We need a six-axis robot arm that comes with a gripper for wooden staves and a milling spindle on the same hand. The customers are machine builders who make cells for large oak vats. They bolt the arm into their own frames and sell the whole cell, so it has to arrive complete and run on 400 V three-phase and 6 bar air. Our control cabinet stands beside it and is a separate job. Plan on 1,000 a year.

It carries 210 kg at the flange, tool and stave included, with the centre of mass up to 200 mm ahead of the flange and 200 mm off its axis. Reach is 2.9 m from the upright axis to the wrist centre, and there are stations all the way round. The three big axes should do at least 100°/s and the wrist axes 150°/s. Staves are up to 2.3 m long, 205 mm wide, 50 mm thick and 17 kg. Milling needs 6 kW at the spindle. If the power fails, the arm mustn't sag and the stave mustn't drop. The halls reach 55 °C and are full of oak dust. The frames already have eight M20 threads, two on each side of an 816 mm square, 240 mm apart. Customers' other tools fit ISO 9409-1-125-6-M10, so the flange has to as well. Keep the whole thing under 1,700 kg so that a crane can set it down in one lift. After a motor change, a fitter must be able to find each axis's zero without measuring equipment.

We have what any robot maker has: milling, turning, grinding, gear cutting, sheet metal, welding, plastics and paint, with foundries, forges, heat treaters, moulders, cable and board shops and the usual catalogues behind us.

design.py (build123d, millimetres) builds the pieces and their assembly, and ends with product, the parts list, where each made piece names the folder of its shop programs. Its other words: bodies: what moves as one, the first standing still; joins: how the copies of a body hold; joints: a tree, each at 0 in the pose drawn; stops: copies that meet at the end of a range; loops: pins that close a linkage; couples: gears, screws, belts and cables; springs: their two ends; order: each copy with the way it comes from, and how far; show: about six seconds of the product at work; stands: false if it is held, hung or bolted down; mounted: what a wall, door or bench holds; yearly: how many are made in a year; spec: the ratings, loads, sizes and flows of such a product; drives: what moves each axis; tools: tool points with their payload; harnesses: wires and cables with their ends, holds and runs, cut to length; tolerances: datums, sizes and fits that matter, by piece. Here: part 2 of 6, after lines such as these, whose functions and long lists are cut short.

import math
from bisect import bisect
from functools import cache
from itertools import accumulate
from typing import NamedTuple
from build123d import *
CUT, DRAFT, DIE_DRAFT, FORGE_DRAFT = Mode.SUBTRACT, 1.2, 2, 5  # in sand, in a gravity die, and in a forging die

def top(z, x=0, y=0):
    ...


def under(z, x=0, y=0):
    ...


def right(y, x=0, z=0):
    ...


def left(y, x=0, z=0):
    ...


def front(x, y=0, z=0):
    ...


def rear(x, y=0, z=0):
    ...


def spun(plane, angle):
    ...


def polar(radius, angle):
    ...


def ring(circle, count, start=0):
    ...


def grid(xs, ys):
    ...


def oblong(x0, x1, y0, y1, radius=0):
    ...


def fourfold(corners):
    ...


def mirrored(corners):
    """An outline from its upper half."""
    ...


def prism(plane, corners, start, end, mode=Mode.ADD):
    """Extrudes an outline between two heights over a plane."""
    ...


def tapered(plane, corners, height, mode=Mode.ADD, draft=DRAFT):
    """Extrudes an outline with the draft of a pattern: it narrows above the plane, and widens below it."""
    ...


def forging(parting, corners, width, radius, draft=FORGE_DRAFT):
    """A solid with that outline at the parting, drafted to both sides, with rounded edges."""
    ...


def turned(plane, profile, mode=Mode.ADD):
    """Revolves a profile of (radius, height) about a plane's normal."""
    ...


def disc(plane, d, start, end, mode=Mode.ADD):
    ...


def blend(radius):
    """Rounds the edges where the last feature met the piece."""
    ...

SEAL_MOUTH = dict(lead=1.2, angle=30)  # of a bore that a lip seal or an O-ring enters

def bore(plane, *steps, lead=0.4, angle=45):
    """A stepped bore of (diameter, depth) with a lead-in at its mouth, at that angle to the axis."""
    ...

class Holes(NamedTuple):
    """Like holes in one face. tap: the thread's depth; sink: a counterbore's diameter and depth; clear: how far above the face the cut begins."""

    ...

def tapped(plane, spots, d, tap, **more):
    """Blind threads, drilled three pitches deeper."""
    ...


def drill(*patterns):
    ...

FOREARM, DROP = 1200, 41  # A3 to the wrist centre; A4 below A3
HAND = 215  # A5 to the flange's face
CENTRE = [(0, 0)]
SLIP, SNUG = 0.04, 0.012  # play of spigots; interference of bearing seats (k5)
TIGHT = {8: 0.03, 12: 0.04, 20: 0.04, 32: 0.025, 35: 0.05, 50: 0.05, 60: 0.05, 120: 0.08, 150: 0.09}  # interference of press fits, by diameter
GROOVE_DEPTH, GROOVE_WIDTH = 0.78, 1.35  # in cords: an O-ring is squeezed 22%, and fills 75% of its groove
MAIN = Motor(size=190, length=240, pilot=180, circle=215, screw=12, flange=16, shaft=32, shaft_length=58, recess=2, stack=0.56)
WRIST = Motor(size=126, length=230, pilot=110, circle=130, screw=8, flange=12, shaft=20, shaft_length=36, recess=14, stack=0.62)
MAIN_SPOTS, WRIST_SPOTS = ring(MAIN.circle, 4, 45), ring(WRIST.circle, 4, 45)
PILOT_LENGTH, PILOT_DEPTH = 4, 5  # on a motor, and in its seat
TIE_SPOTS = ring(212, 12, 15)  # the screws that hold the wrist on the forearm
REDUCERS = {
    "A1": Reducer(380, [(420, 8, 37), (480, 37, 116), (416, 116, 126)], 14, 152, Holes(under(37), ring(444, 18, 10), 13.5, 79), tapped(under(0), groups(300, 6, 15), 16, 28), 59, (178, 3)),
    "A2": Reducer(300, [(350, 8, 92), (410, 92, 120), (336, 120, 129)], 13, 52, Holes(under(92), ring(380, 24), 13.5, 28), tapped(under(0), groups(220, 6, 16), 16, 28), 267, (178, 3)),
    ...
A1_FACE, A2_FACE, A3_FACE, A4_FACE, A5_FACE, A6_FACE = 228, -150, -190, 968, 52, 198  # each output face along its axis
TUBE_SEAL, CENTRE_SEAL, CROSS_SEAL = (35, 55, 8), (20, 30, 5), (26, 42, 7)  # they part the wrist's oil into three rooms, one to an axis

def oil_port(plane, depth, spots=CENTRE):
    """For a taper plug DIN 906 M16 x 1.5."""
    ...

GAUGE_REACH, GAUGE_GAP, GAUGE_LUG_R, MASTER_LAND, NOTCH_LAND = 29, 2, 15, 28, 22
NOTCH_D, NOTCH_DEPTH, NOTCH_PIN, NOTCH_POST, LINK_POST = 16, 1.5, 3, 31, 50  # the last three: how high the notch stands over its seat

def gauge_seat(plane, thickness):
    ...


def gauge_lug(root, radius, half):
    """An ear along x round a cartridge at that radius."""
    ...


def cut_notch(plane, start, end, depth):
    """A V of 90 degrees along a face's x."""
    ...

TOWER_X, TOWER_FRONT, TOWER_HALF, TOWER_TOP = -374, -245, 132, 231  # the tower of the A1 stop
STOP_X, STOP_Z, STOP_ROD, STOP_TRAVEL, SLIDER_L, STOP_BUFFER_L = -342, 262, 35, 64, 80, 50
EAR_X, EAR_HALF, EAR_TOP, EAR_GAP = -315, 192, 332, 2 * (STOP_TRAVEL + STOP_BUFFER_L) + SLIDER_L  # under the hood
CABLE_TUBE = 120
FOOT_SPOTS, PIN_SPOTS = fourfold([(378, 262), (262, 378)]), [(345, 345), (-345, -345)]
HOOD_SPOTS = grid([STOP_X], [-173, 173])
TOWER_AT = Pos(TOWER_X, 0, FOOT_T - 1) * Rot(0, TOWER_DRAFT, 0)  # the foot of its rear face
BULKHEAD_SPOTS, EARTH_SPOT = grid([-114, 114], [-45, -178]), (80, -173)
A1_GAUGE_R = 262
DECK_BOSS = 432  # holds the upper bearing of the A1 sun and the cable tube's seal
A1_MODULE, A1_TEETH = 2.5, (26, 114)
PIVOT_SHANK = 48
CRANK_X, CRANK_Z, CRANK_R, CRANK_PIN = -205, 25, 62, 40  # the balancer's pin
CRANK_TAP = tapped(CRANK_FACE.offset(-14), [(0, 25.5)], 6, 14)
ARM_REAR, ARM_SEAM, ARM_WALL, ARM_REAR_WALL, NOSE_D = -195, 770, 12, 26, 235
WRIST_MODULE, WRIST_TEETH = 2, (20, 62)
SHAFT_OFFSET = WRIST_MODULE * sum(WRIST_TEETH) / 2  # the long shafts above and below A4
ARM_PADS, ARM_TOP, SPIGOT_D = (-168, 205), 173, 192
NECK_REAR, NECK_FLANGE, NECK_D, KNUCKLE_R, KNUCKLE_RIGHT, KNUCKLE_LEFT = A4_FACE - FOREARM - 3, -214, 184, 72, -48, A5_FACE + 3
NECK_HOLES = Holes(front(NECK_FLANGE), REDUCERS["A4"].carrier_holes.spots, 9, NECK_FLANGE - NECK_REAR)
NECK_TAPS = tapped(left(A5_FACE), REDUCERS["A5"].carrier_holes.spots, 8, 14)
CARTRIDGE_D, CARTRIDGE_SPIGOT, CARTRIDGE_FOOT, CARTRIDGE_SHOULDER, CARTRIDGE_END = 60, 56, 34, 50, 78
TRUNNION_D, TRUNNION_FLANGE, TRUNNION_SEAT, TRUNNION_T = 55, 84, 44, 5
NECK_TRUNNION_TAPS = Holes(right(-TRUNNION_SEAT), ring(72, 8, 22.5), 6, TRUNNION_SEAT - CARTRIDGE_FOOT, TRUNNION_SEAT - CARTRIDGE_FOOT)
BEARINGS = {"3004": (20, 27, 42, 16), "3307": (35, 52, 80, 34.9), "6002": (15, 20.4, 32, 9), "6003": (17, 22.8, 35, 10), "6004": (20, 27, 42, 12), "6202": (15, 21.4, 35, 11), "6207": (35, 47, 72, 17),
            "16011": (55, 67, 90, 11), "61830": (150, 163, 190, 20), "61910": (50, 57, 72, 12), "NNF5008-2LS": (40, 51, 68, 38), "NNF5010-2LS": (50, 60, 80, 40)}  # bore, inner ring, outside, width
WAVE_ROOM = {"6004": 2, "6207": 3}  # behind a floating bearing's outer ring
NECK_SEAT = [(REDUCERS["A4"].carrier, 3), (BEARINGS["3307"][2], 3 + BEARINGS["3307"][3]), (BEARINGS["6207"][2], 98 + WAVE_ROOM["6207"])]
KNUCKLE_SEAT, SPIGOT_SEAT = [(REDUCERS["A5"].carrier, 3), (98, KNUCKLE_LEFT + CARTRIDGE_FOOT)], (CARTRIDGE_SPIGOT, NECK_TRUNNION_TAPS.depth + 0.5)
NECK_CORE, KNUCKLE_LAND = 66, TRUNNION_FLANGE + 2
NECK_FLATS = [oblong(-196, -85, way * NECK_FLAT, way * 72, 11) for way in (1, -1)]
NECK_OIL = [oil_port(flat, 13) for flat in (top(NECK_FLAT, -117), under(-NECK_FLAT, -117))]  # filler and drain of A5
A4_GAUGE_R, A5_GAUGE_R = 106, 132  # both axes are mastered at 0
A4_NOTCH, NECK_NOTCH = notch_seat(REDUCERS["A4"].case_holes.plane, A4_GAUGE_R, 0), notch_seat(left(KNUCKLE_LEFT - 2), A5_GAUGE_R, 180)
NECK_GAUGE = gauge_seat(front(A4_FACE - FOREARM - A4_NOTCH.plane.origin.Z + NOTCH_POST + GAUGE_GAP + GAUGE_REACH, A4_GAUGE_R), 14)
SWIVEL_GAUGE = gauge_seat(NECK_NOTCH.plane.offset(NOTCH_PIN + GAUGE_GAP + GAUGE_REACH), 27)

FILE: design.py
@cache
def neck_skin():
    with BuildPart() as skin:
        turned(front(0), [(0, NECK_REAR), (NECK_D / 2, NECK_REAR), (NECK_D / 2 - 3, NECK_FLANGE), (61, NECK_FLANGE, 4), (49, -100, 200), (47, -40), (0, -40)])
        turned(left(0), [(0, KNUCKLE_RIGHT), (KNUCKLE_R, KNUCKLE_RIGHT, 4), (KNUCKLE_R + 1.5, 0), (KNUCKLE_R, KNUCKLE_LEFT), (0, KNUCKLE_LEFT)])
        blend(10)
        prism(front(NECK_GAUGE.plane.origin.X), gauge_lug(NECK_D / 2 - 9, A4_GAUGE_R, 18), -NECK_GAUGE.depth, 0)
        turned(NECK_NOTCH.plane, [(0, 0), (10, 0), (16, -6), (0, -6)])
    return skin.part


def make_wrist_neck():
    with BuildPart() as neck:
        add(neck_skin())
        disc(front(0), NECK_CORE, NECK_REAR, 0, CUT)
        bore(rear(NECK_REAR), *NECK_SEAT)
        bore(left(KNUCKLE_LEFT), *KNUCKLE_SEAT)
        disc(NECK_TRUNNION_TAPS.plane, KNUCKLE_LAND, 0, 5, CUT)
        disc(NECK_NOTCH.plane, NOTCH_LAND, 0, 5, CUT)
        bore(NECK_TRUNNION_TAPS.plane, SPIGOT_SEAT, **SEAL_MOUTH)
        for flat in NECK_FLATS:
            prism(right(0), flat, -42, 42, CUT)
        drill(NECK_HOLES, NECK_TAPS, NECK_TRUNNION_TAPS, NECK_GAUGE, NECK_NOTCH, *NECK_OIL)
    return neck.part


SWIVEL_TEETH = 28  # three like gears under the oval cover
IDLER_X = WRIST_MODULE * SWIVEL_TEETH
BEVEL_X = 2 * IDLER_X
SWIVEL_RIGHT, SWIVEL_GAP, SWIVEL_LEFT, SWIVEL_FRONT, GEAR_FLOOR = -112, (-53, 60), A5_FACE + 48, A6_FACE - 38, -80
OVAL = mirrored([(158, 46, 30), (90, 60, 150), (-8, 92, 95), (-90, 50, 70)])
RING_CHEEK = mirrored([(144, 80, 4), (-117, 154, 116)])
OVAL_SPOTS = [(x, way * z) for x, z in ((-68, 37), (0, 66), (73, 50), (143, 31)) for way in (1, -1)]
GEAR_POCKET = mirrored([(BEVEL_X + 33, 33, 32.5), (50, 33, 30), (20, 47, 40), (-47, 47, 46)])
SWIVEL_COVER_TAPS = [Holes(right(SWIVEL_RIGHT), OVAL_SPOTS[:4], 6, SWIVEL_GAP[0] - SWIVEL_RIGHT, 14), tapped(right(SWIVEL_RIGHT), OVAL_SPOTS[4:], 6, 14)]
SWIVEL_A5_TAPS = tapped(left(SWIVEL_LEFT), REDUCERS["A5"].case_holes.spots, 8, 21)
SWIVEL_FIXTURE = Holes(left(SWIVEL_LEFT), [spot for spot in SWIVEL_A5_TAPS.spots if abs(spot[0]) < 30], SWIVEL_A5_TAPS.core, SWIVEL_LEFT - SWIVEL_GAP[1])  # holds it on the mill
SWIVEL_A6_TAPS = tapped(front(SWIVEL_FRONT), REDUCERS["A6"].case_holes.spots, 8, 15)
IDLER_HOLE = Holes(right(GEAR_FLOOR, IDLER_X), CENTRE, 12, SWIVEL_GAP[0] - GEAR_FLOOR, ream=True)
A5_SEAT = (176, SWIVEL_LEFT - SWIVEL_GAP[1] + 1)
SWIVEL_OIL = oil_port(left(SWIVEL_LEFT, 126), 76)
TRUNNION_SEAL = (CARTRIDGE_D, 85, 8)  # DIN 3760; the trunnion's flange passes its seat
SUPPORT_SEAT, A6_SEAT = [(BEARINGS["16011"][2], 14), (TRUNNION_SEAL[1], 28)], [(166, 13), (54, 48)]
BEVEL_SEAT = [(CARTRIDGE_D, -GEAR_FLOOR - CARTRIDGE_SHOULDER), (CARTRIDGE_SPIGOT, 4 - GEAR_FLOOR - CARTRIDGE_FOOT), (52, 108)]


@cache
def swivel_skin():
    with BuildPart() as skin:
        tapered(right(SWIVEL_RIGHT), OVAL, SWIVEL_RIGHT - SWIVEL_GAP[0])
        tapered(left(SWIVEL_LEFT), RING_CHEEK, SWIVEL_GAP[1] - SWIVEL_LEFT)
        prism(left(0), mirrored([(144, 74), (118, 72, 20), (77, 15, 8)]), SWIVEL_GAP[0] - 10, SWIVEL_GAP[1] + 10)
        tapered(spun(left(SWIVEL_GAUGE.plane.origin.Y), 180), gauge_lug(108, A5_GAUGE_R, 30), -SWIVEL_GAUGE.depth)
        turned(front(0), [(0, 116), (70, 116), (99.5, 138, 6), (99.5, SWIVEL_FRONT), (0, SWIVEL_FRONT)])
    return skin.part


def make_swivel():
    with BuildPart() as swivel:
        add(swivel_skin())
        prism(right(0), GEAR_POCKET, -GEAR_FLOOR, -SWIVEL_RIGHT, CUT)
        bore(right(GEAR_FLOOR), *SUPPORT_SEAT)
        bore(right(GEAR_FLOOR, BEVEL_X), *BEVEL_SEAT)
        bore(left(SWIVEL_LEFT), A5_SEAT)
        bore(front(SWIVEL_FRONT), *A6_SEAT, **SEAL_MOUTH)
        drill(*SWIVEL_COVER_TAPS, SWIVEL_A5_TAPS, SWIVEL_A6_TAPS, IDLER_HOLE, SWIVEL_OIL, SWIVEL_GAUGE)
        drill(SWIVEL_FIXTURE)
    return swivel.part



# The spur gears run at 14 to 18 m/s: after hardening their flanks are ground to ISO 1328 grade 5.
PRESSURE_ANGLE, BACKLASH, EDGE = 20, 0.12, 0.5
RAMP = (1.1, 3)  # 20 degrees, on a shoulder or shaft end that passes a seal
SHAFT, KEY, KEY_LENGTH, KEY_DEPTH, KEY_RISE = 20, 6, 14, 3.5, 2.8  # DIN 6885
# The small gears of A6 slide onto keyed stubs, and a screw in the shaft's end clamps each against its bearing.
STUB, STUB_PLAY, STUB_KEY, STUB_KEY_DEPTH, STUB_KEY_RISE = 14, 0.01, 5, 3, 2.3
TUBE_D, TUBE_BORE, SUN_D, A1_SUN_D = 35, 22, 50, 150


class Gear(NamedTuple):
    module: float
    teeth: int
    width: float
    bore: float
    key: tuple = (KEY, KEY_RISE)
    hub: tuple = ()
    seat: tuple = ()

    @property
    def tip(self):
        return self.module * (self.teeth + 2)

    @property
    def length(self):
        return self.hub[1] if self.hub else self.width

    @property
    def profile(self):
        return stepped([(self.tip, self.width), *([self.hub] if self.hub else [])], [*self.seat, (self.bore, self.length)])


class Circlip(NamedTuple):
    """DIN 471; its groove is 0.1 wider than it is thick."""

    d: float
    t: float
    groove: float
    lug: float
    back: float
    hole: float
    wide: float
    gap: float


def hub_bore(d, over=0):
    """The bore that is pressed on a shaft which is so much over its nominal size."""
    return d + over - TIGHT[d]


A1_PINION = Gear(A1_MODULE, A1_TEETH[0], 30, hub_bore(MAIN.shaft), (10, 3.3), (50, 104))
A1_WHEEL = Gear(A1_MODULE, A1_TEETH[1], 26, hub_bore(A1_SUN_D), (14, 3.8), (162, 32))
A1_WHEEL_Z = REDUCERS["A1"].case[-1][2] + 6
A4_WHEEL, A5_WHEEL = Gear(WRIST_MODULE, WRIST_TEETH[1], 16, hub_bore(SUN_D), hub=(57, 19)), Gear(WRIST_MODULE, WRIST_TEETH[1], 16, hub_bore(TUBE_D, SNUG))
SNAP_T, SNAP_W, SNAP_GROOVE = 1.5, 2.3, 1.4  # snap rings SB 32, SB 35 and SB 42: section, and how much wider the groove is than the bore
SWIVEL_GEAR, SWIVEL_GEAR_Z = Gear(WRIST_MODULE, SWIVEL_TEETH, 16, STUB, (STUB_KEY, STUB_KEY_RISE)), 84
SWIVEL_GEAR_PULLER = Holes(top(SWIVEL_GEAR.width), ring(34, 2, 90), 5, SWIVEL_GEAR.width, SWIVEL_GEAR.width)
IDLER_GEAR = Gear(WRIST_MODULE, SWIVEL_TEETH, 16, 35 - SNUG, (), (46, 19), ((31, 2), (35 - SNUG, 13), (35 + SNAP_GROOVE, 13 + SNAP_T + 0.1)))
TUBE_CLIP, TRUNNION_CLIP, IDLER_CLIP = Circlip(TUBE_D, 1.5, 33, 5.6, 3.9, 2.5, 5, 5), Circlip(TRUNNION_D, 2, 52, 7.2, 5.4, 2.5, 6, 6), Circlip(15, 1, 14.3, 3.6, 2.2, 1.7, 3.4, 3.3)


def stepped(outside, inside=(), start=0):
    """The outer and inner line of a turned piece from (diameter, to) steps along z, with its ends broken."""
    lines = []
    for steps, way in ((outside, -EDGE), (inside, EDGE)):
        line, level = [], start
        for d, to in steps or [(0, outside[-1][1])]:
            line += [(d / 2, level), (d / 2, to)]
            level = to
        (r0, z0), *middle, (r1, z1) = line
        lines.append([*([(r0 + way, z0), (r0, z0 + EDGE)] if r0 else [(0, z0)]), *middle, *([(r1, z1 - EDGE), (r1 + way, z1)] if r1 else [(0, z1)])])
    return lines


def ramped(profile, *stations, ramp=RAMP):
    """The profile with a ramp for a seal on the outer shoulder or end at each station."""
    line = list(profile[0])
    for z in stations:
        near = [k for k, (_, at) in enumerate(line) if abs(at - z) <= EDGE]
        crest = max(near, key=lambda k: line[k][0])
        (r, at), way = line[crest], 1 if crest == near[-1] else -1
        first, last = (crest, crest) if at == z else (near[0], near[-1])
        line[first:last + 1] = [(r - ramp[0], z), (r, z + way * ramp[1])][::way]
    return [line, profile[1]]


def lathe_work(profile, plane=Plane.XY):
    outside, inside = profile
    corners = outside + inside[::-1]
    turned(plane, [c for k, c in enumerate(corners) if c[0] or corners[k - 1][0] or corners[(k + 1) % len(corners)][0]])


def gap_angle(r, module, teeth, shift=0, backlash=BACKLASH):
    """Half the gap between two involute teeth at that radius."""
    pitch, pressure = module * teeth / 2, math.radians(PRESSURE_ANGLE)
    involute = lambda r: math.tan(a := math.acos(min(pitch * math.cos(pressure) / r, 1))) - a
    return math.degrees(((math.pi / 2 - 2 * shift * math.tan(pressure)) * module + backlash) / 2 / pitch + involute(r) - involute(pitch))


def cut_teeth(module, teeth, start, end, shift=0, backlash=BACKLASH):
    """Involute gaps, with a tooth on +x."""
    pitch = module * teeth / 2
    base, root, tip = pitch * math.cos(math.radians(PRESSURE_ANGLE)), pitch + (shift - 1.25) * module, pitch + (shift + 1) * module + 0.2
    half_gap = lambda r: gap_angle(r, module, teeth, shift, backlash)
    foot = max(base, root + 0.3 * module)
    flank = [Vector(*polar(r, half_gap(r))) for r in (foot, (foot + tip) / 2, tip)]
    floor = Vector(*polar(root, half_gap(foot) - math.degrees(0.22 * module / root)))
    side = [Edge.make_line(floor, flank[0]), Edge.make_three_point_arc(*flank)]
    ends = [Edge.make_line(p, (p.X, -p.Y)) for p in (floor, flank[-1])]
    gap = Solid.extrude(Pos(0, 0, start) * Face(Wire([*side, *ends, *[edge.mirror(Plane.XZ) for edge in side]])), (0, 0, end - start))
    with PolarLocations(0, teeth, 180 / teeth):
        add(gap, mode=CUT)


def key_plane(d, z):
    return Plane((d / 2, 0, z), (0, 0, 1), (1, 0, 0))


def keyway(d):
    """Its width and depth in a shaft of that size."""
    return (STUB_KEY, STUB_KEY_DEPTH) if d == STUB else (KEY, KEY_DEPTH)


def key_outline(width):
    return oblong(-KEY_LENGTH / 2, KEY_LENGTH / 2, -width / 2, width / 2, width / 2)


def cut_keyways(d, *stations):
    width, depth = keyway(d)
    for z in stations:
        prism(key_plane(d, z), key_outline(width), -depth, 1, CUT)


def gear_wheel(gear, *holes):
    with BuildPart() as wheel:
        lathe_work(gear.profile)
        cut_teeth(gear.module, gear.teeth, 0, gear.width)
        if gear.key:
            prism(Plane.XY, oblong(0, gear.bore / 2 + gear.key[1], -gear.key[0] / 2, gear.key[0] / 2), 0, gear.length, CUT)
        if holes:
            drill(*holes)
    return wheel.part


def round_piece(profile, *holes, keys=()):
    with BuildPart() as piece:
        lathe_work(profile)
        if holes:
            drill(*holes)
        for row in keys:
            cut_keyways(*row)
    return piece.part


def flat_piece(corners, thickness, *holes):
    with BuildPart() as piece:
        prism(Plane.XY, corners, 0, thickness)
        if holes:
            drill(*holes)
    return piece.part


def sleeve(d, inside, length):
    with BuildPart() as piece:
        turned(Plane.XY, oblong(inside / 2, d / 2, 0, length))
    return piece.part


def make_a1_pinion():
    return gear_wheel(A1_PINION)


def make_a1_wheel():
    return gear_wheel(A1_WHEEL)


def make_a4_wheel():
    return gear_wheel(A4_WHEEL)


def make_a5_wheel():
    return gear_wheel(A5_WHEEL)


def make_swivel_gear():
    return gear_wheel(SWIVEL_GEAR, SWIVEL_GEAR_PULLER)


def make_idler_gear():
    return gear_wheel(IDLER_GEAR)


# Stations along the forearm, from A3.
PINION_END, A6_MOTOR_X, CASE_FLOOR, CASE_FRONT, PLATE_FRONT = 684, ARM_SEAM - 5, 797, 870, A4_FACE - 78
WHEEL_X = {"A4": CASE_FRONT - A4_WHEEL.length, "A5": 832}
PINION_STUB = BEARINGS["6003"][0]  # that bearing is small enough to pass the wheels
COUPLING, SET_SCREW_ANGLE = 56, -60
COUPLING_PROFILE = stepped([(32, COUPLING)], [(SHAFT, COUPLING)])
COUPLING_TAP = Holes(Plane(Rot(0, 0, SET_SCREW_ANGLE) * front(16).location), [(0, COUPLING - 14)], 5, 8, 8)
# A long shaft is tight on its motor, and its greased spline slides on the pinion. It is straightened and balanced to G 2.5
# after welding, and whirls at about 9,500 rpm; the motors reach 6,800.
SPLINE, SPLINE_TIP, SPLINE_BORE, SPLINE_ROOT = dict(module=0.8, teeth=22, shift=0.375), 19.8, 17.5, 20.1
SPLINE_Z, SPLINE_PLAY, SPLINE_NECK = (10, 34), 0.04, 16
DRIVE_D, DRIVE_BORE, DRIVE_SEAT, DRIVE_SPIGOT, DRIVE_HUB, FUNNEL = 34, 31, 31.4, 15, 32, 10
HUB_X, SLEEVE_X = ARM_REAR + PILOT_DEPTH, PINION_END + SPLINE_Z[1] + FUNNEL
DRIVE_TUBE = PINION_END - HUB_X - DRIVE_HUB
DRIVE_HUB_PROFILE = stepped([(DRIVE_D, DRIVE_HUB), (DRIVE_SEAT - SLIP / 2, DRIVE_HUB + DRIVE_SPIGOT)], [(WRIST.shaft - SNUG, DRIVE_HUB + DRIVE_SPIGOT)])
DRIVE_HUB_TAP = Holes(Plane(Rot(0, 0, SET_SCREW_ANGLE) * front(DRIVE_D / 2).location), [(0, DRIVE_HUB / 2)], 5, 9, 9)
SLEEVE_LENGTH = SLEEVE_X - PINION_END + DRIVE_SPIGOT
SLEEVE_PROFILE = stepped([(DRIVE_D, SLEEVE_X - PINION_END), (DRIVE_SEAT - SLIP / 2, SLEEVE_LENGTH)], [(SPLINE_BORE, FUNNEL + SPLINE_Z[1] - SPLINE_Z[0]), (22, SLEEVE_LENGTH)])
SLEEVE_PROFILE[1][:2] = [(DRIVE_D / 2 - 1.5, 0), (SPLINE_BORE / 2, FUNNEL)]  # the funnel finds the pinion's point inside the closed forearm
A6_COUPLING_X = A6_MOTOR_X + WRIST.shaft_length - COUPLING / 2
CENTRE_SHAFT_X = A6_MOTOR_X + WRIST.shaft_length + 2
MITRE_Z, GEAR_SPACER_SIZES = (16, 33), (23.5, SHAFT + 0.1, SWIVEL_GEAR_Z - CARTRIDGE_END)  # a mitre gear's ends from its apex
MITRE_STUB, SPUR_STUB = [z + 0.5 for z in MITRE_Z], [SWIVEL_GEAR_Z - 0.5, SWIVEL_GEAR_Z + SWIVEL_GEAR.width - 0.5]  # they end short of their gears' faces
END_WASHER, CENTRE_SEAT = (20, 5.5, 3), BEARINGS["6002"][0]
CENTRE_SPACER = (20, CENTRE_SEAT + 0.1, 6)
CENTRE_BEARING = (CARTRIDGE_FOOT + CENTRE_SPACER[2], CARTRIDGE_FOOT + CENTRE_SPACER[2] + BEARINGS["6002"][3])  # takes the first mitre gear's thrust
CENTRE_APEX, TUBE_END = FOREARM - CENTRE_SHAFT_X, 56
CENTRE_SHAFT, TUBE_SHAFT = CENTRE_APEX - MITRE_STUB[0], FOREARM - TUBE_END - WHEEL_X["A5"]
CENTRE_KEYS, CROSS_KEYS = [(SHAFT, 13), (STUB, CENTRE_APEX - sum(MITRE_STUB) / 2)], (STUB, sum(MITRE_STUB) / 2, sum(SPUR_STUB) / 2)
TUBE_KEYS, SUN_KEYS = (TUBE_D, 8.5, TUBE_SHAFT - 20), (SUN_D, A4_FACE - WHEEL_X["A4"] - 9)
TUBE_GROOVES = [(start, start + TUBE_CLIP.t + 0.1) for start in (A5_WHEEL.width, A4_FACE - WHEEL_X["A5"] - TUBE_CLIP.t - 0.1)]
TUBE_SEAL_DEPTH = 10  # of its seat in the A4 reducer's carrier
CENTRE_PROFILE = ramped(stepped([(SHAFT - SLIP, 30), (SHAFT, CENTRE_APEX - CENTRE_BEARING[1]), (CENTRE_SEAT + SNUG, CENTRE_APEX - MITRE_STUB[1]), (STUB - STUB_PLAY, CENTRE_SHAFT)]), 0)
TUBE_PROFILE = ramped(stepped([*[step for groove in TUBE_GROOVES for step in zip((TUBE_D + SNUG, TUBE_CLIP.groove), groove)], (TUBE_D + SNUG, TUBE_SHAFT)], [(TUBE_BORE, TUBE_SHAFT)]), 0)
# A cross shaft's double-row bearing lies between a lip and a snap ring, and takes the thrust both ways; its second bearing floats.
CROSS_COLLAR, CROSS_BORE, CARTRIDGE_LIP = (CARTRIDGE_FOOT + BEARINGS["3004"][3], CARTRIDGE_END - BEARINGS["6004"][3]), BEARINGS["3004"][2], CARTRIDGE_FOOT - 3
CROSS_PROFILE = ramped(stepped([(STUB - STUB_PLAY, MITRE_STUB[1]), (SHAFT + SNUG, CROSS_COLLAR[0]), (CROSS_SEAL[0], CROSS_COLLAR[1]), (SHAFT + SNUG, SPUR_STUB[0]),
                                (STUB - STUB_PLAY, SPUR_STUB[1])], start=MITRE_STUB[0]), CROSS_COLLAR[0])
CENTRE_TAP, *CROSS_TAPS = [tapped(end, CENTRE, 5, 11) for end in (top(CENTRE_SHAFT), under(MITRE_STUB[0]), top(SPUR_STUB[1]))]
CROSS_SEAT = [(37, CARTRIDGE_FOOT), (CROSS_BORE, CROSS_COLLAR[0]), (CROSS_BORE + SNAP_GROOVE, CROSS_COLLAR[0] + SNAP_T + 0.1)]
CARTRIDGE_PROFILE = stepped([(CARTRIDGE_SPIGOT - SLIP, CARTRIDGE_SHOULDER), (CARTRIDGE_D + TIGHT[CARTRIDGE_D], CROSS_COLLAR[1]), (CARTRIDGE_D - SLIP, CARTRIDGE_END)],
                            [*CROSS_SEAT, (CROSS_BORE, CARTRIDGE_END)], CARTRIDGE_LIP)  # it is tight only between its bearings
CARTRIDGE_PULLER = tapped(top(CARTRIDGE_END), ring((CARTRIDGE_D + CROSS_BORE) / 2, 2, 90), 5, 9)
TRUNNION_RING, TRUNNION_CORD, TRUNNION_SHOULDER, TRUNNION_END = 39, 2, CARTRIDGE_END - BEARINGS["16011"][3], SWIVEL_GEAR_Z - 1.5
TRUNNION_PROFILE = ramped(stepped([
    (CARTRIDGE_SPIGOT - SLIP / 2, TRUNNION_RING - GROOVE_WIDTH * TRUNNION_CORD / 2), (CARTRIDGE_SPIGOT - 2 * GROOVE_DEPTH * TRUNNION_CORD, TRUNNION_RING + GROOVE_WIDTH * TRUNNION_CORD / 2),
    (CARTRIDGE_SPIGOT - SLIP / 2, TRUNNION_SEAT), (TRUNNION_FLANGE, TRUNNION_SEAT + TRUNNION_T), (TRUNNION_SEAL[0], TRUNNION_SHOULDER), (TRUNNION_D + SNUG, CARTRIDGE_END),
    (TRUNNION_CLIP.groove, CARTRIDGE_END + TRUNNION_CLIP.t + 0.1), (TRUNNION_D + SNUG, TRUNNION_END)], [*CROSS_SEAT, (CROSS_BORE, TRUNNION_END)], CARTRIDGE_LIP), TRUNNION_SHOULDER)
TRUNNION_PROFILE[1][-2:] = [(CROSS_BORE / 2, TRUNNION_END - RAMP[1]), (CROSS_BORE / 2 + RAMP[0], TRUNNION_END)]
TRUNNION_HOLES = Holes(top(TRUNNION_SEAT + TRUNNION_T), NECK_TRUNNION_TAPS.spots, 6.6, TRUNNION_T)  # the joint opens at 1,400 N m, and bears 165
TRUNNION_JACKS = Holes(TRUNNION_HOLES.plane, ring(72, 2), 6, TRUNNION_T, TRUNNION_T)
IDLER_PIN_PROFILE = stepped([(IDLER_HOLE.d + TIGHT[IDLER_HOLE.d], 24), (20, 30), (IDLER_CLIP.d + SNUG, 41), (IDLER_CLIP.groove, 42.1), (IDLER_CLIP.d + SNUG, 45)])
CABLE_TUBE_L, CABLE_TUBE_RAMP = DECK_BOSS - A1_FACE + 30, (2, 5.5)  # its top meets the lip of the column's seal from the oil side
CABLE_TUBE_PROFILE = ramped(stepped([(CABLE_TUBE + TIGHT[CABLE_TUBE], CABLE_TUBE_L)], [(CABLE_TUBE - 8, CABLE_TUBE_L)]), CABLE_TUBE_L, ramp=CABLE_TUBE_RAMP)
SPACER = (44, 36, NECK_SEAT[2][1] - NECK_SEAT[1][1] - WAVE_ROOM["6207"] - BEARINGS["6207"][3])  # between the tube shaft's bearings; its length sets the A5 pinion's depth


def pinion_teeth(axis):
    return WHEEL_X[axis] - 1 - PINION_END, WHEEL_X[axis] + 17 - PINION_END


def pinion_profile(axis):
    start, end = pinion_teeth(axis)
    outside, inside = stepped([(SPLINE_TIP, SPLINE_Z[1]), (SPLINE_NECK, SPLINE_Z[1] + 14), (SHAFT - SLIP, 76), (SHAFT + SNUG, CASE_FLOOR - PINION_END), (26, start),
                               (WRIST_MODULE * (WRIST_TEETH[0] + 2), end), (22, CASE_FRONT - PINION_END), (PINION_STUB + SNUG, CASE_FRONT + 9 - PINION_END)])
    return [[(4, 0), (SPLINE_NECK / 2, SPLINE_Z[0] - 3), (SPLINE_TIP / 2, SPLINE_Z[0]), *outside[2:]], inside]


def pinion_shaft(axis):
    with BuildPart() as pinion:
        lathe_work(pinion_profile(axis))
        cut_teeth(WRIST_MODULE, WRIST_TEETH[0], *pinion_teeth(axis))
        cut_teeth(start=0, end=SPLINE_Z[1], backlash=SPLINE_PLAY, **SPLINE)
    return pinion.part


def make_a4_pinion():
    return pinion_shaft("A4")


def make_a5_pinion():
    return pinion_shaft("A5")


def keyed_hub(profile, set_screw):
    with BuildPart() as hub:
        lathe_work(profile)
        prism(Plane.XY, oblong(0, SHAFT / 2 + KEY_RISE, -KEY / 2, KEY / 2), 0, profile[0][-1][1], CUT)
        drill(set_screw)
    return hub.part


def make_coupling():
    return keyed_hub(COUPLING_PROFILE, COUPLING_TAP)


def make_drive_hub():
    return keyed_hub(DRIVE_HUB_PROFILE, DRIVE_HUB_TAP)


def make_drive_tube():
    with BuildPart() as tube:
        turned(Plane.XY, oblong(DRIVE_BORE / 2, DRIVE_D / 2, 0, DRIVE_TUBE))
        for end in (under(0), top(DRIVE_TUBE)):
            disc(end, DRIVE_SEAT, -DRIVE_SPIGOT - 1, 0, CUT)
    return tube.part


def spline_outline():
    step = 360 / SPLINE["teeth"]
    flank = [(r, step / 2 - gap_angle(r, backlash=0, **SPLINE)) for r in (SPLINE_BORE / 2 - 0.1, (SPLINE_BORE + SPLINE_ROOT) / 4, SPLINE_ROOT / 2)]
    return [polar(r, k * step + way * half) for k in range(SPLINE["teeth"]) for way in (-1, 1) for r, half in flank[::-way]]


def make_spline_sleeve():
    with BuildPart() as hub:
        lathe_work(SLEEVE_PROFILE)
        prism(Plane.XY, spline_outline(), 0, SLEEVE_LENGTH, CUT)
    return hub.part


def make_gear_spacer():
    return sleeve(*GEAR_SPACER_SIZES)


def make_centre_spacer():
    return sleeve(*CENTRE_SPACER)


def make_end_washer():
    return sleeve(*END_WASHER)


def make_centre_shaft():
    return round_piece(CENTRE_PROFILE, CENTRE_TAP, keys=CENTRE_KEYS)


def make_tube_shaft():
    return round_piece(TUBE_PROFILE, keys=[TUBE_KEYS])


def make_cross_shaft():
    return round_piece(CROSS_PROFILE, *CROSS_TAPS, keys=[CROSS_KEYS])


def make_bearing_cartridge():
    return round_piece(CARTRIDGE_PROFILE, CARTRIDGE_PULLER)


def make_trunnion():
    return round_piece(TRUNNION_PROFILE, TRUNNION_HOLES, TRUNNION_JACKS)


def make_idler_pin():
    return round_piece(IDLER_PIN_PROFILE)


def make_cable_tube():
    return round_piece(CABLE_TUBE_PROFILE)


def make_spacer():
    return sleeve(*SPACER)


# ---------------------------------------------------------------- wrist housings, covers and flange

CASE_LENGTH, PLATE_T = CASE_FRONT - ARM_SEAM, PLATE_FRONT - CASE_FRONT
PINION_SPOTS, DOWEL_SPOTS = grid([0], [SHAFT_OFFSET, -SHAFT_OFFSET]), [polar(106, 0), polar(106, 150)]
CASE_PROFILE = stepped([(SPIGOT_D - SLIP, 0), (NOSE_D, CASE_LENGTH)], [(WRIST.pilot, 0), (40, CASE_FLOOR - ARM_SEAM), (160, CASE_LENGTH)], -5)
CASE_CHAMBER = [(77.5, CASE_FLOOR - ARM_SEAM, 6), (80, CASE_LENGTH)]  # as cast
CASE_PROFILE[1][-3:] = CASE_CHAMBER
PLATE_PROFILE = stepped([(NOSE_D, PLATE_T)], [(BEARINGS["61910"][2], PLATE_T - 5), (194, PLATE_T)])
PLATE_PROFILE[1][-2:] = [(97, PLATE_T - 1.2), (97.7, PLATE_T)]  # leads the reducer's O-ring in
CASE_SHOULDER = CASE_FLOOR - BEARINGS["6004"][3] - WAVE_ROOM["6004"]
CASE_PINION_SEAT = [(52, CASE_FRONT - CASE_FLOOR), (42, CASE_FRONT - CASE_SHOULDER), (35, CASE_FRONT - CASE_SHOULDER + 8), (22, CASE_LENGTH + 6)]
PLATE_PINION_SEAT = [(35, 10), (29, 11)]
CASE_TIES, PLATE_TIES = Holes(top(CASE_LENGTH), TIE_SPOTS, 11, CASE_LENGTH), Holes(under(0), TIE_SPOTS, 11, PLATE_T)
CASE_DOWELS = Holes(top(CASE_LENGTH), DOWEL_SPOTS, 8, 14, ream=True)
PLATE_DOWELS = Holes(under(0), [(x, -y) for x, y in DOWEL_SPOTS], 8, 14, ream=True)
CASE_MOTOR_TAPS = tapped(under(A6_MOTOR_X - ARM_SEAM), WRIST_SPOTS, WRIST.screw, 16)
CASE_OIL = [oil_port(Plane(Rot(0, 0, angle) * front(NOSE_D / 2, 0, 82).location), 16) for angle in (90, -90)]  # filler and drain of A4
COVER_T = 10
OVAL_HOLES = Holes(top(COVER_T), OVAL_SPOTS, 6.6, COVER_T, sink=(11, 4))
COVER_RECESS = 4
ROUND_COVER_PROFILE = [[(111, 0), (110.6, COVER_T, 4)], [(82.5, 0), (82, COVER_RECESS, 3), (0, COVER_RECESS), (0, COVER_T)]]
ROUND_COVER_HOLES = Holes(top(COVER_T), ring(196, 6), 6.6, COVER_T, sink=(11, 4))
FLANGE_T, FLANGE_BORE = HAND - A6_FACE, 80
FLANGE_PROFILE = stepped([(195, -8), (160, 0)], [(REDUCERS["A6"].carrier, -FLANGE_T), (0, -8), (FLANGE_BORE, 0)], -FLANGE_T - 3)  # ISO 9409-1-125-6-M10
FLANGE_HOLES = Holes(top(0), REDUCERS["A6"].carrier_holes.spots, 9, FLANGE_T, sink=(15, 9))
FLANGE_TAPS = Holes(top(0), ring(125, 6), 10, FLANGE_T, FLANGE_T)
FLANGE_PIN = Holes(top(0), [(0, 62.5)], 10, 11, ream=True)
A6_MARK = (86, 104, 0.6)  # A6 is mastered where the lines on flange and reducer meet: from, to, depth


def make_wrist_gear_case():
    with BuildPart() as case:
        lathe_work(CASE_PROFILE)
        for spot in PINION_SPOTS:
            bore(top(CASE_LENGTH, *spot), *CASE_PINION_SEAT)
        drill(CASE_TIES, CASE_DOWELS, CASE_MOTOR_TAPS, *CASE_OIL)
    return case.part


def make_bearing_plate():
    with BuildPart() as plate:
        lathe_work(PLATE_PROFILE)
        for spot in PINION_SPOTS:
            bore(under(0, *spot), *PLATE_PINION_SEAT)
        drill(PLATE_TIES, PLATE_DOWELS)
    return plate.part


def oval_casting():
    with BuildPart() as cover:
        tapered(Plane.XY, OVAL, COVER_T, draft=DIE_DRAFT)
        fillet(cover.faces().sort_by(Axis.Z)[-1].edges(), 2.5)
        tapered(Plane.XY, GEAR_POCKET, COVER_RECESS, CUT, 30)
    return cover.part


def make_oval_cover():
    with BuildPart() as cover:
        add(oval_casting())
        drill(OVAL_HOLES)
    return cover.part


def make_round_cover():
    return round_piece(ROUND_COVER_PROFILE, ROUND_COVER_HOLES)

def make_tool_flange():
    with BuildPart() as flange:
        lathe_work(FLANGE_PROFILE)
        drill(FLANGE_HOLES, FLANGE_TAPS, FLANGE_PIN)
        cut_notch(top(-8), *A6_MARK)
    return flange.part


def notch_profile(height):
    return stepped([(NECK_NOTCH.d + TIGHT[NECK_NOTCH.d], 0), (NOTCH_D, height)], start=2 - NECK_NOTCH.depth)


def notched_pin(height):
    with BuildPart() as pin:
        lathe_work(notch_profile(height))
        cut_notch(top(height), -NOTCH_D, NOTCH_D, NOTCH_DEPTH)
    return pin.part


def make_notch_pin():
    return notched_pin(NOTCH_PIN)


def make_notch_post():
    return notched_pin(NOTCH_POST)


def make_link_notch_post():
    return notched_pin(LINK_POST)


# ---------------------------------------------------------------- balancer: x from its rear pivot toward the link
# Oil on the rod side pulls: 140 bar with the link upright, 200 bar and 8.2 kN m with A2 at 85, 235 bar after a fast stroke.
# Oil is pumped in, metered and let off through the lower test coupling, and bled through the upper one; the accumulators have their own gas valves.
# A burst disc opens at 315 bar, under the accumulators' 330.
# Nothing is welded: the barrel carries the pull from its eye to the gland nut, and that nut clamps the manifold on it.

BARREL_D, BARREL_BORE, BARREL_X, ROD_D, EYE_W, MANIFOLD_W = 78, 63, (68, 451), 36, 80, 100
HEAD_X, PORT_X, PISTON, PISTON_TO_PIN, EYE_NECK = (378, 430), 404, 36, 484, 75
FINE, EYE_THREAD, NUT_THREAD, ROD_THREAD_D, RELIEF = 2, 68, 72, 24, 4  # pitch and sizes of the threads, and the length of their reliefs
SPIGOT_END, VENT_X, BARREL_SEAT, BARREL_WAIST, HEAD_CORD, PIVOT_CAP_D = 92, 96, 74, (71, 12), 3, 120
THRUST_COLLAR = (94, BARREL_SEAT, 14)  # between the barrel's shoulder and the manifold
BARREL_SHOULDER, BARREL_RAMPS = HEAD_X[0] - THRUST_COLLAR[2], (HEAD_X[1] - 1, PORT_X - BARREL_WAIST[1] / 2)  # the ramps lead the manifold's O-rings on
BARREL_PROFILE = stepped([(BARREL_D, BARREL_SHOULDER), (BARREL_SEAT - SLIP, PORT_X - BARREL_WAIST[1] / 2), (BARREL_WAIST[0], PORT_X + BARREL_WAIST[1] / 2), (BARREL_SEAT - SLIP, HEAD_X[1] - 1),
                          (NUT_THREAD - 2.6, HEAD_X[1] - 1 + RELIEF), (NUT_THREAD, BARREL_X[1])], [(EYE_THREAD, VENT_X + 4), (BARREL_BORE, BARREL_X[1])], BARREL_X[0])
BARREL_PROFILE[1][3:4] = [(BARREL_BORE / 2 + 1.3, VENT_X + 4), (BARREL_BORE / 2, VENT_X + 9)]  # leads the piston's seal in
BARREL_VENT = Holes(front(BARREL_D / 2, 0, VENT_X), CENTRE, 8, 7, 7, fine=1)
BARREL_PORTS = [Holes(Plane(Rot(0, 0, angle) * front(BARREL_SEAT / 2, 0, PORT_X).location), CENTRE, 10, 8) for angle in range(0, 360, 90)]
REAR_EYE = mirrored([(BARREL_X[0] + 9, 41, 8), (34, 69, 60), (-69, 69, 68.5)])  # at the parting; its end is turned back
REAR_EYE_SEAT = [(80, 60), (72, EYE_W)]
EYE_SPIGOT = stepped([(EYE_THREAD - 3, BARREL_X[0] + RELIEF), (EYE_THREAD, SPIGOT_END)], start=BARREL_X[0] - 1)
CAP_HOLES = Holes(top(6), ring(100, 4, 45), 6.6, 6)
CAP_PROFILE = stepped([(79.9, 0), (PIVOT_CAP_D, CAP_HOLES.depth), (64, 10)], [(72, 2), (0, 8), (48, 10)], -19.9)  # its spigot keeps the bearing in
CAP_PULLER = Holes(top(8), grid([0], [-14, 14]), 6, 6, 6)  # two screws keep the dirt out of these threads
REAR_EYE_TAPS = tapped(right(-EYE_W / 2), CAP_HOLES.spots, 6, 12)
MANIFOLD = [(HEAD_X[0], -132, 6), (HEAD_X[1], -132, 6), (HEAD_X[1], 112, 4), (HEAD_X[0] + 24, 112, 4), (HEAD_X[0], 46)]
MANIFOLD_TILT = math.degrees(math.atan2(24, 112 - 46))
HEAD_RINGS, HEAD_GROOVE = (PORT_X - 17, PORT_X + 17), (BARREL_SEAT + 2 * GROOVE_DEPTH * HEAD_CORD, 4)  # an O-ring on each side of the ports
ACCUMULATOR_PORTS = [Holes(plane, CENTRE, 22, depth, 16, fine=1.5) for plane, depth in (
    (rear(HEAD_X[0], 0, -107), 23), (Plane(Pos(HEAD_X[0], 0, 46) * Rot(0, MANIFOLD_TILT, 0) * rear(0, 0, 34).location), 23))]
OIL_WAY = Holes(under(-132, PORT_X), CENTRE, 16, 198, 16, fine=1.5)  # joins both accumulators to the rod side
GAUGE_LAND = (24, 1)
GAUGE_PORT = Holes(right(GAUGE_LAND[1] - MANIFOLD_W / 2, PORT_X, 56), CENTRE, 12, 45, 14, fine=1.5)
FILL_PORT = GAUGE_PORT._replace(plane=right(GAUGE_PORT.plane.origin.Y, PORT_X, -68))
BLEED_PORT = Holes(top(112, HEAD_X[1] - 15), CENTRE, 12, 42, 14, fine=1.5)
GLAND_FLANGE = BARREL_X[1] + 4
GLAND_PROFILE = stepped([(BARREL_BORE - SLIP, 419), (58.2, 423), (BARREL_BORE - SLIP, BARREL_X[1] + 0.5), (68, GLAND_FLANGE), (54, 470)], [(46, 422), (ROD_D, 464), (46, 470)], 413)
GLAND_NUT_PROFILE = stepped([(94, GLAND_FLANGE + 9)], [(NUT_THREAD, GLAND_FLANGE), (55, GLAND_FLANGE + 9)], HEAD_X[1])
GLAND_NUT_HOLES = Holes(top(GLAND_FLANGE + 9), ring(80, 4, 45), 6, 6)  # for a face spanner
ROD_PILOT, ROD_CORD, ROD_RING_Z = (26, 12), 2, 30  # the rod's plain part behind its thread in the piston, with its O-ring
PISTON_PROFILE = stepped([(BARREL_BORE - 0.1, 14), (53, 22), (BARREL_BORE - 0.1, PISTON)], [(ROD_THREAD_D, PISTON - ROD_PILOT[1] - 1), (ROD_PILOT[0], PISTON)])
ROD_SHOULDER, ROD_SCREWED = PISTON_TO_PIN - EYE_NECK, 28
# Where seal, gland and wiper run, the rod is induction-hardened, ground, hard-chromed and polished to 36 f7 and Ra 0.2; the gland's bore is H8
ROD_CHROME, ROD_SOFT = 0.02, 10  # the coat's thickness, and the length that stays tough beside each shoulder
ROD_GROUND = ROD_D - SLIP - 2 * ROD_CHROME
ROD_PROFILE = stepped([(ROD_THREAD_D, PISTON - ROD_PILOT[1] - RELIEF), (21, PISTON - ROD_PILOT[1]), (ROD_PILOT[0] - SLIP, ROD_RING_Z - GROOVE_WIDTH * ROD_CORD / 2),
                       (ROD_PILOT[0] - 2 * GROOVE_DEPTH * ROD_CORD, ROD_RING_Z + GROOVE_WIDTH * ROD_CORD / 2), (ROD_PILOT[0] - SLIP, PISTON),
                       (ROD_GROUND, ROD_SHOULDER), (21, ROD_SHOULDER + RELIEF), (ROD_THREAD_D, ROD_SHOULDER + ROD_SCREWED)])
ROD_EYE, ROD_EYE_W, ROD_EYE_SEAT = mirrored([(EYE_NECK + 3.9, 25, 6), (22, 48, 60), (-48, 48, 47.5)]), 50, [(67.97, 44), (62, 50)]  # P7
ROD_EYE_TAP = Holes(front(EYE_NECK, 0, ROD_EYE_W / 2), CENTRE, ROD_THREAD_D, 35, 31, fine=FINE)
PIVOT_SPACER, CRANK_SPACER = (59, 50.2, 25), (50, CRANK_PIN + 0.2, 7.5)
# Both pins slide in, are kept by a screw, and have an M16 thread for a puller
PIVOT_PROFILE = stepped([(PIVOT_SHANK - SLIP, 1), (50 + SNUG, 65), (58, 71)], start=-66)
PIVOT_TAP = Holes(top(71), CENTRE, 16, 137, 28)
CRANK_PROFILE = stepped([(CRANK_PIN - SLIP, 0), (62, 6)], start=-150)
CRANK_PIN_HOLE, CRANK_PULLER = Holes(top(6), CRANK_TAP.spots, 6.6, 6), tapped(top(6), CENTRE, 16, 24)


def make_balancer_eye():
    with BuildPart() as eye:
        add(forging(right(0), REAR_EYE, EYE_W, 4))
        split(bisect_by=rear(BARREL_X[0]))
        lathe_work(EYE_SPIGOT, front(0))
        bore(REAR_EYE_TAPS.plane, *REAR_EYE_SEAT)
        drill(REAR_EYE_TAPS)
    return eye.part


def make_balancer_barrel():
    return round_piece(ramped(BARREL_PROFILE, *BARREL_RAMPS), BARREL_VENT, *BARREL_PORTS)


def make_thrust_collar():
    return sleeve(*THRUST_COLLAR)


def make_balancer_manifold():
    with BuildPart() as block:
        prism(right(0), MANIFOLD, -MANIFOLD_W / 2, MANIFOLD_W / 2)
        bore(rear(HEAD_X[0]), (BARREL_SEAT, HEAD_X[1] - HEAD_X[0]))
        for x in HEAD_RINGS:
            disc(front(x), HEAD_GROOVE[0], -HEAD_GROOVE[1] / 2, HEAD_GROOVE[1] / 2, CUT)
        for port in (GAUGE_PORT, FILL_PORT):
            disc(port.plane, GAUGE_LAND[0], 0, GAUGE_LAND[1], CUT)
        drill(*ACCUMULATOR_PORTS, GAUGE_PORT, FILL_PORT)
        drill(OIL_WAY)
        drill(BLEED_PORT)
        turned(BLEED_PORT.plane.offset(-BLEED_PORT.depth), [(0, 0), (BLEED_PORT.core / 2, 0), (0, -0.3 * BLEED_PORT.core)], CUT)
    return block.part


def make_balancer_gland():
    return round_piece(GLAND_PROFILE)


def make_gland_nut():
    return round_piece(GLAND_NUT_PROFILE, GLAND_NUT_HOLES)


def make_piston():
    return round_piece(PISTON_PROFILE)


def make_piston_rod():
    return round_piece(ramped(ROD_PROFILE, ROD_SHOULDER))


def make_rod_eye():
    with BuildPart() as eye:
        add(forging(top(ROD_EYE_W / 2), ROD_EYE, ROD_EYE_W, 3))
        split(bisect_by=rear(EYE_NECK))
        bore(top(ROD_EYE_W), *ROD_EYE_SEAT)
        drill(ROD_EYE_TAP)
    return eye.part


def make_pivot_pin():
    return round_piece(PIVOT_PROFILE, PIVOT_TAP)


def make_pivot_spacer():
    return sleeve(*PIVOT_SPACER)


def make_crank_spacer():
    return sleeve(*CRANK_SPACER)


def make_pivot_cap():
    return round_piece(CAP_PROFILE, CAP_HOLES, CAP_PULLER)


def make_crank_pin():
    return round_piece(CRANK_PROFILE, CRANK_PIN_HOLE, CRANK_PULLER)


# ---------------------------------------------------------------- base plate and the trailing stop of A1

PLATE, PLATE_HOLE = 35, 520
BASE_PLATE = fourfold([(440, 370, 20), (370, 440, 20)])
BASE_PLATE_TAPS, BASE_PLATE_PINS = Holes(top(PLATE), FOOT_SPOTS, 24, PLATE, PLATE), Holes(top(PLATE), PIN_SPOTS, 20, PLATE, ream=True)
ANCHOR_HOLES = Holes(top(PLATE), fourfold(grid([408], [-120, 120])), 22, PLATE)  # for M20 bolts into the machine's frame
FLOOR_D, FLOOR_T = 580, 2  # the sheet over the plate's hole, on which the trunk's loop glides
BASE_PLATE_FLOOR_TAPS = tapped(top(PLATE), ring(555, 4, 45), 6, 14)
FLOOR_HOLES = Holes(top(FLOOR_T), BASE_PLATE_FLOOR_TAPS.spots, 6.6, FLOOR_T)
DOG_T, DOG_BACK, CASE_NOTCH = 20, 211.5, (220, 36)  # the last: floor and width of the notches in the reducer's case
DOG = mirrored([(315, 16, 10), (262, 19, 25), (*polar(247, 15), 100), (*polar(237, 35), 8), (*polar(212, 35), 3), (DOG_BACK / math.cos(math.radians(32)), 0, DOG_BACK)])
DOG_HOLES = Holes(top(DOG_T), [REDUCERS["A1"].case_holes.spots[k] for k in (-2, -1, 0, 1)], 13.5, DOG_T)
DOG_TONGUE, TONGUE_H = oblong(CASE_NOTCH[0] + 1, 258, 0.05 - CASE_NOTCH[1] / 2, CASE_NOTCH[1] / 2 - 0.05, 2), 24  # lies in a notch, and takes the blow off the screws
DOG_HEAD, DOG_HEAD_HALF = [(270, 0), (290, -14, 20), (314, -14, 13), (314, DOG_T + 6, 13), (290, DOG_T + 6, 20), (270, DOG_T)], 12  # from the side
GAUGE_ARM = mirrored([(A1_GAUGE_R + GAUGE_LUG_R, 10, 10), (232, 54, 10), (206, 54, 4), (213, 16)])
GAUGE_ARM_HOLES, A1_GAUGE = DOG_HOLES._replace(spots=DOG_HOLES.spots[1:3]), gauge_seat(under(0, A1_GAUGE_R), DOG_T)
# The dog pushes the slider's nose 52 mm off the rod. Two PTFE-lined bushes guide it over 80 mm, so it would lock only at a friction of 0.5
SLIDER_HALF, SLIDER_NOSE, SLIDER_Z, STOP_BUSH = 24, (52, 15), (TOWER_TOP + 0.5 - STOP_Z, 59.5), (39, STOP_ROD, 30)
SLIDER = mirrored([(*SLIDER_NOSE, 4), (SLIDER_HALF, SLIDER_NOSE[1], 10.5), (SLIDER_HALF, SLIDER_L / 2, 2), (-SLIDER_HALF, SLIDER_L / 2, 2)])
STOP_BUFFER = oblong(-SLIDER_HALF, SLIDER_HALF, *SLIDER_Z, 4)  # 14 MPa under the peak torque of A1
STOP_ROD_PROFILE = stepped([(STOP_ROD - SLIP, EAR_GAP / 2), (STOP_ROD + TIGHT[STOP_ROD], EAR_HALF - 2)], start=2 - EAR_HALF)  # tight in one ear


def make_base_plate():
    with BuildPart() as plate:
        prism(Plane.XY, BASE_PLATE, 0, PLATE)
        disc(Plane.XY, PLATE_HOLE, 0, PLATE, CUT)
        drill(BASE_PLATE_TAPS, BASE_PLATE_PINS, ANCHOR_HOLES, BASE_PLATE_FLOOR_TAPS)
    return plate.part


def make_floor_sheet():
    with BuildPart() as floor:
        disc(Plane.XY, FLOOR_D, 0, FLOOR_T)
        drill(FLOOR_HOLES)
    return floor.part


def make_stop_dog():
    with BuildPart() as dog:
        prism(Plane.XY, DOG, 0, DOG_T)
        prism(Plane.XY, DOG_TONGUE, -TONGUE_H, 0)
        prism(right(0), DOG_HEAD, -DOG_HEAD_HALF, DOG_HEAD_HALF)
        drill(DOG_HOLES)
    return dog.part


def make_gauge_arm():
    return flat_piece(GAUGE_ARM, DOG_T, GAUGE_ARM_HOLES, A1_GAUGE)


def make_stop_slider():
    with BuildPart() as slider:
        prism(Plane.XY, SLIDER, *SLIDER_Z)
        for end in (left(SLIDER_L / 2), right(-SLIDER_L / 2)):
            bore(end, (STOP_BUSH[0], SLIDER_L))
    return slider.part


def make_stop_rod():
    return round_piece(STOP_ROD_PROFILE)


# ---------------------------------------------------------------- boxes and brackets


def angle_section(leg, drop, t):
    """A bent section with its outer corner at the origin: one leg along +x, one along -y."""
    return [(0, 0, 2.5 * t), (leg, 0), (leg, -t), (t, -t, 1.5 * t), (t, -drop), (0, -drop)]


def channel_section(half, drop, t):
    return [(-half, -drop), (-half, 0, 2.5 * t), (half, 0, 2.5 * t), (half, -drop), (half - t, -drop), (half - t, -t, 1.5 * t), (t - half, -t, 1.5 * t), (t - half, -drop)]


HOOD_T, HOOD_HALF, HOOD_REAR, HOOD_FRONT, HOOD_DROP, PANEL_LEAN = 3, 225, -500, -285, 290, 15
HOOD_SIDE = [(HOOD_REAR, 0), (HOOD_REAR, -12), (HOOD_REAR - 75, -HOOD_DROP, 5), (-318, -HOOD_DROP, 5), (HOOD_FRONT, -185), (HOOD_FRONT, 0)]
PANEL_LENGTH, PANEL_TOP, PANEL_HALF, PANEL_FLANGE = 280, 288, HOOD_HALF - HOOD_T, 36
PANEL_AT = Pos(HOOD_REAR, 0, -12) * Rot(0, PANEL_LEAN - 90, 0) * Pos(-PANEL_LENGTH, 0, 0)  # in the hood; x runs up the slope
PANEL_SCREWS = [(20, -22), (PANEL_LENGTH - 20, -22)]
HOOD_SIDE_SPOTS = [((PANEL_AT * Pos(x, 0, z)).position.X, (PANEL_AT * Pos(x, 0, z)).position.Z) for x, z in PANEL_SCREWS]
HOOD_IN_BASE, FLANGE_SCREWS = Pos(0, 0, EAR_TOP + HOOD_T), grid([36], [45, 272])  # the screws in the bulkhead's flanges
HOOD_FRONT_SPOTS = [tuple((HOOD_IN_BASE.inverse() * TOWER_AT * Pos(x, 0, z)).position)[::2] for x, z in FLANGE_SCREWS]
HOOD_TOP_HOLES = Holes(top(0), HOOD_SPOTS, 9, HOOD_T)
POWER_SOCKET_SPOT, DATA_SOCKET_SPOT, TOOL_SOCKET_SPOTS, AIR_SPOT = (95, 60), (165, 90), [(100, -50), (165, -40)], (140, -95)
BLANK_SPOTS = [*grid([205, 250], [-185, -140]), *grid([35], [-180, -140, -100, -60])]
POWER_CUTOUT = oblong(POWER_SOCKET_SPOT[0] - 18, POWER_SOCKET_SPOT[0] + 18, POWER_SOCKET_SPOT[1] - 56, POWER_SOCKET_SPOT[1] + 56, 3)  # size 24 B
POWER_SOCKET_SPOTS = grid([-16, 16], [-65, 65])
CLINCH = {4: (5.4, 7.9, 2), 6: (8.7, 11, 4)}  # self-clinching nuts: hole, body, height
PANEL_POWER_HOLES = Holes(top(0, *POWER_SOCKET_SPOT), POWER_SOCKET_SPOTS, CLINCH[4][0], HOOD_T)
PANEL_HOLES = Holes(top(0), [DATA_SOCKET_SPOT, *TOOL_SOCKET_SPOTS, AIR_SPOT], 20.5, HOOD_T)
PANEL_EARTH_HOLE = Holes(top(0), [(235, 170)], 8.5, HOOD_T)
PANEL_BLANKS = Holes(top(0), BLANK_SPOTS, 25, HOOD_T)


def both_sides(half, spots, *sizes):
    return [Holes(right(-half), spots, *sizes), Holes(left(half), [(x, -z) for x, z in spots], *sizes)]


HOOD_SIDE_HOLES = both_sides(HOOD_HALF, HOOD_SIDE_SPOTS + HOOD_FRONT_SPOTS, 6.6, HOOD_T)
PANEL_SIDE_HOLES = both_sides(PANEL_HALF, PANEL_SCREWS, CLINCH[6][0], HOOD_T)
PANEL_FOOT_HOLES = Holes(top(0), grid([14], [-160, 160]), 4.5, HOOD_T)
# The bulkhead is the box's front wall and floor. It lies on the tower, and carries the panel while the hood is off
BULKHEAD_T, BULKHEAD_TOP, BULKHEAD_FLANGE, BULKHEAD_LIP, LIP_HALF, FLOOR_HALF = 2, 298, 50, 21, 214, PANEL_HALF - 0.5
LIP = Plane(TOWER_AT.inverse() * HOOD_IN_BASE * PANEL_AT * Pos(0, 0, -HOOD_T))  # the panel's inner face
FLANGE_FOOT, FLOOR_WINGS = LIP.origin.Z + 8, (LIP.origin.X + 38, -10)
BULKHEAD_LIP_HOLES = Holes(LIP, PANEL_FOOT_HOLES.spots, CLINCH[4][0], BULKHEAD_T)
BULKHEAD_SIDE_HOLES = both_sides(PANEL_HALF, FLANGE_SCREWS, CLINCH[6][0], BULKHEAD_T)
ENTRY_AT, ENTRY_T = front(0, 0, 92), 24  # the clamp in which the cables leave the box
ENTRY_FIXING = Holes(ENTRY_AT, grid([-46, 46], [0]), CLINCH[6][0], BULKHEAD_T)
BULKHEAD_FIXING = Holes(rear(-BULKHEAD_T), BULKHEAD_SPOTS, 7, BULKHEAD_T)
BULKHEAD_HOLES = [BULKHEAD_FIXING, ENTRY_FIXING, Holes(ENTRY_AT, CENTRE, 64, BULKHEAD_T), Holes(BULKHEAD_FIXING.plane, [EARTH_SPOT], 22, BULKHEAD_T)]
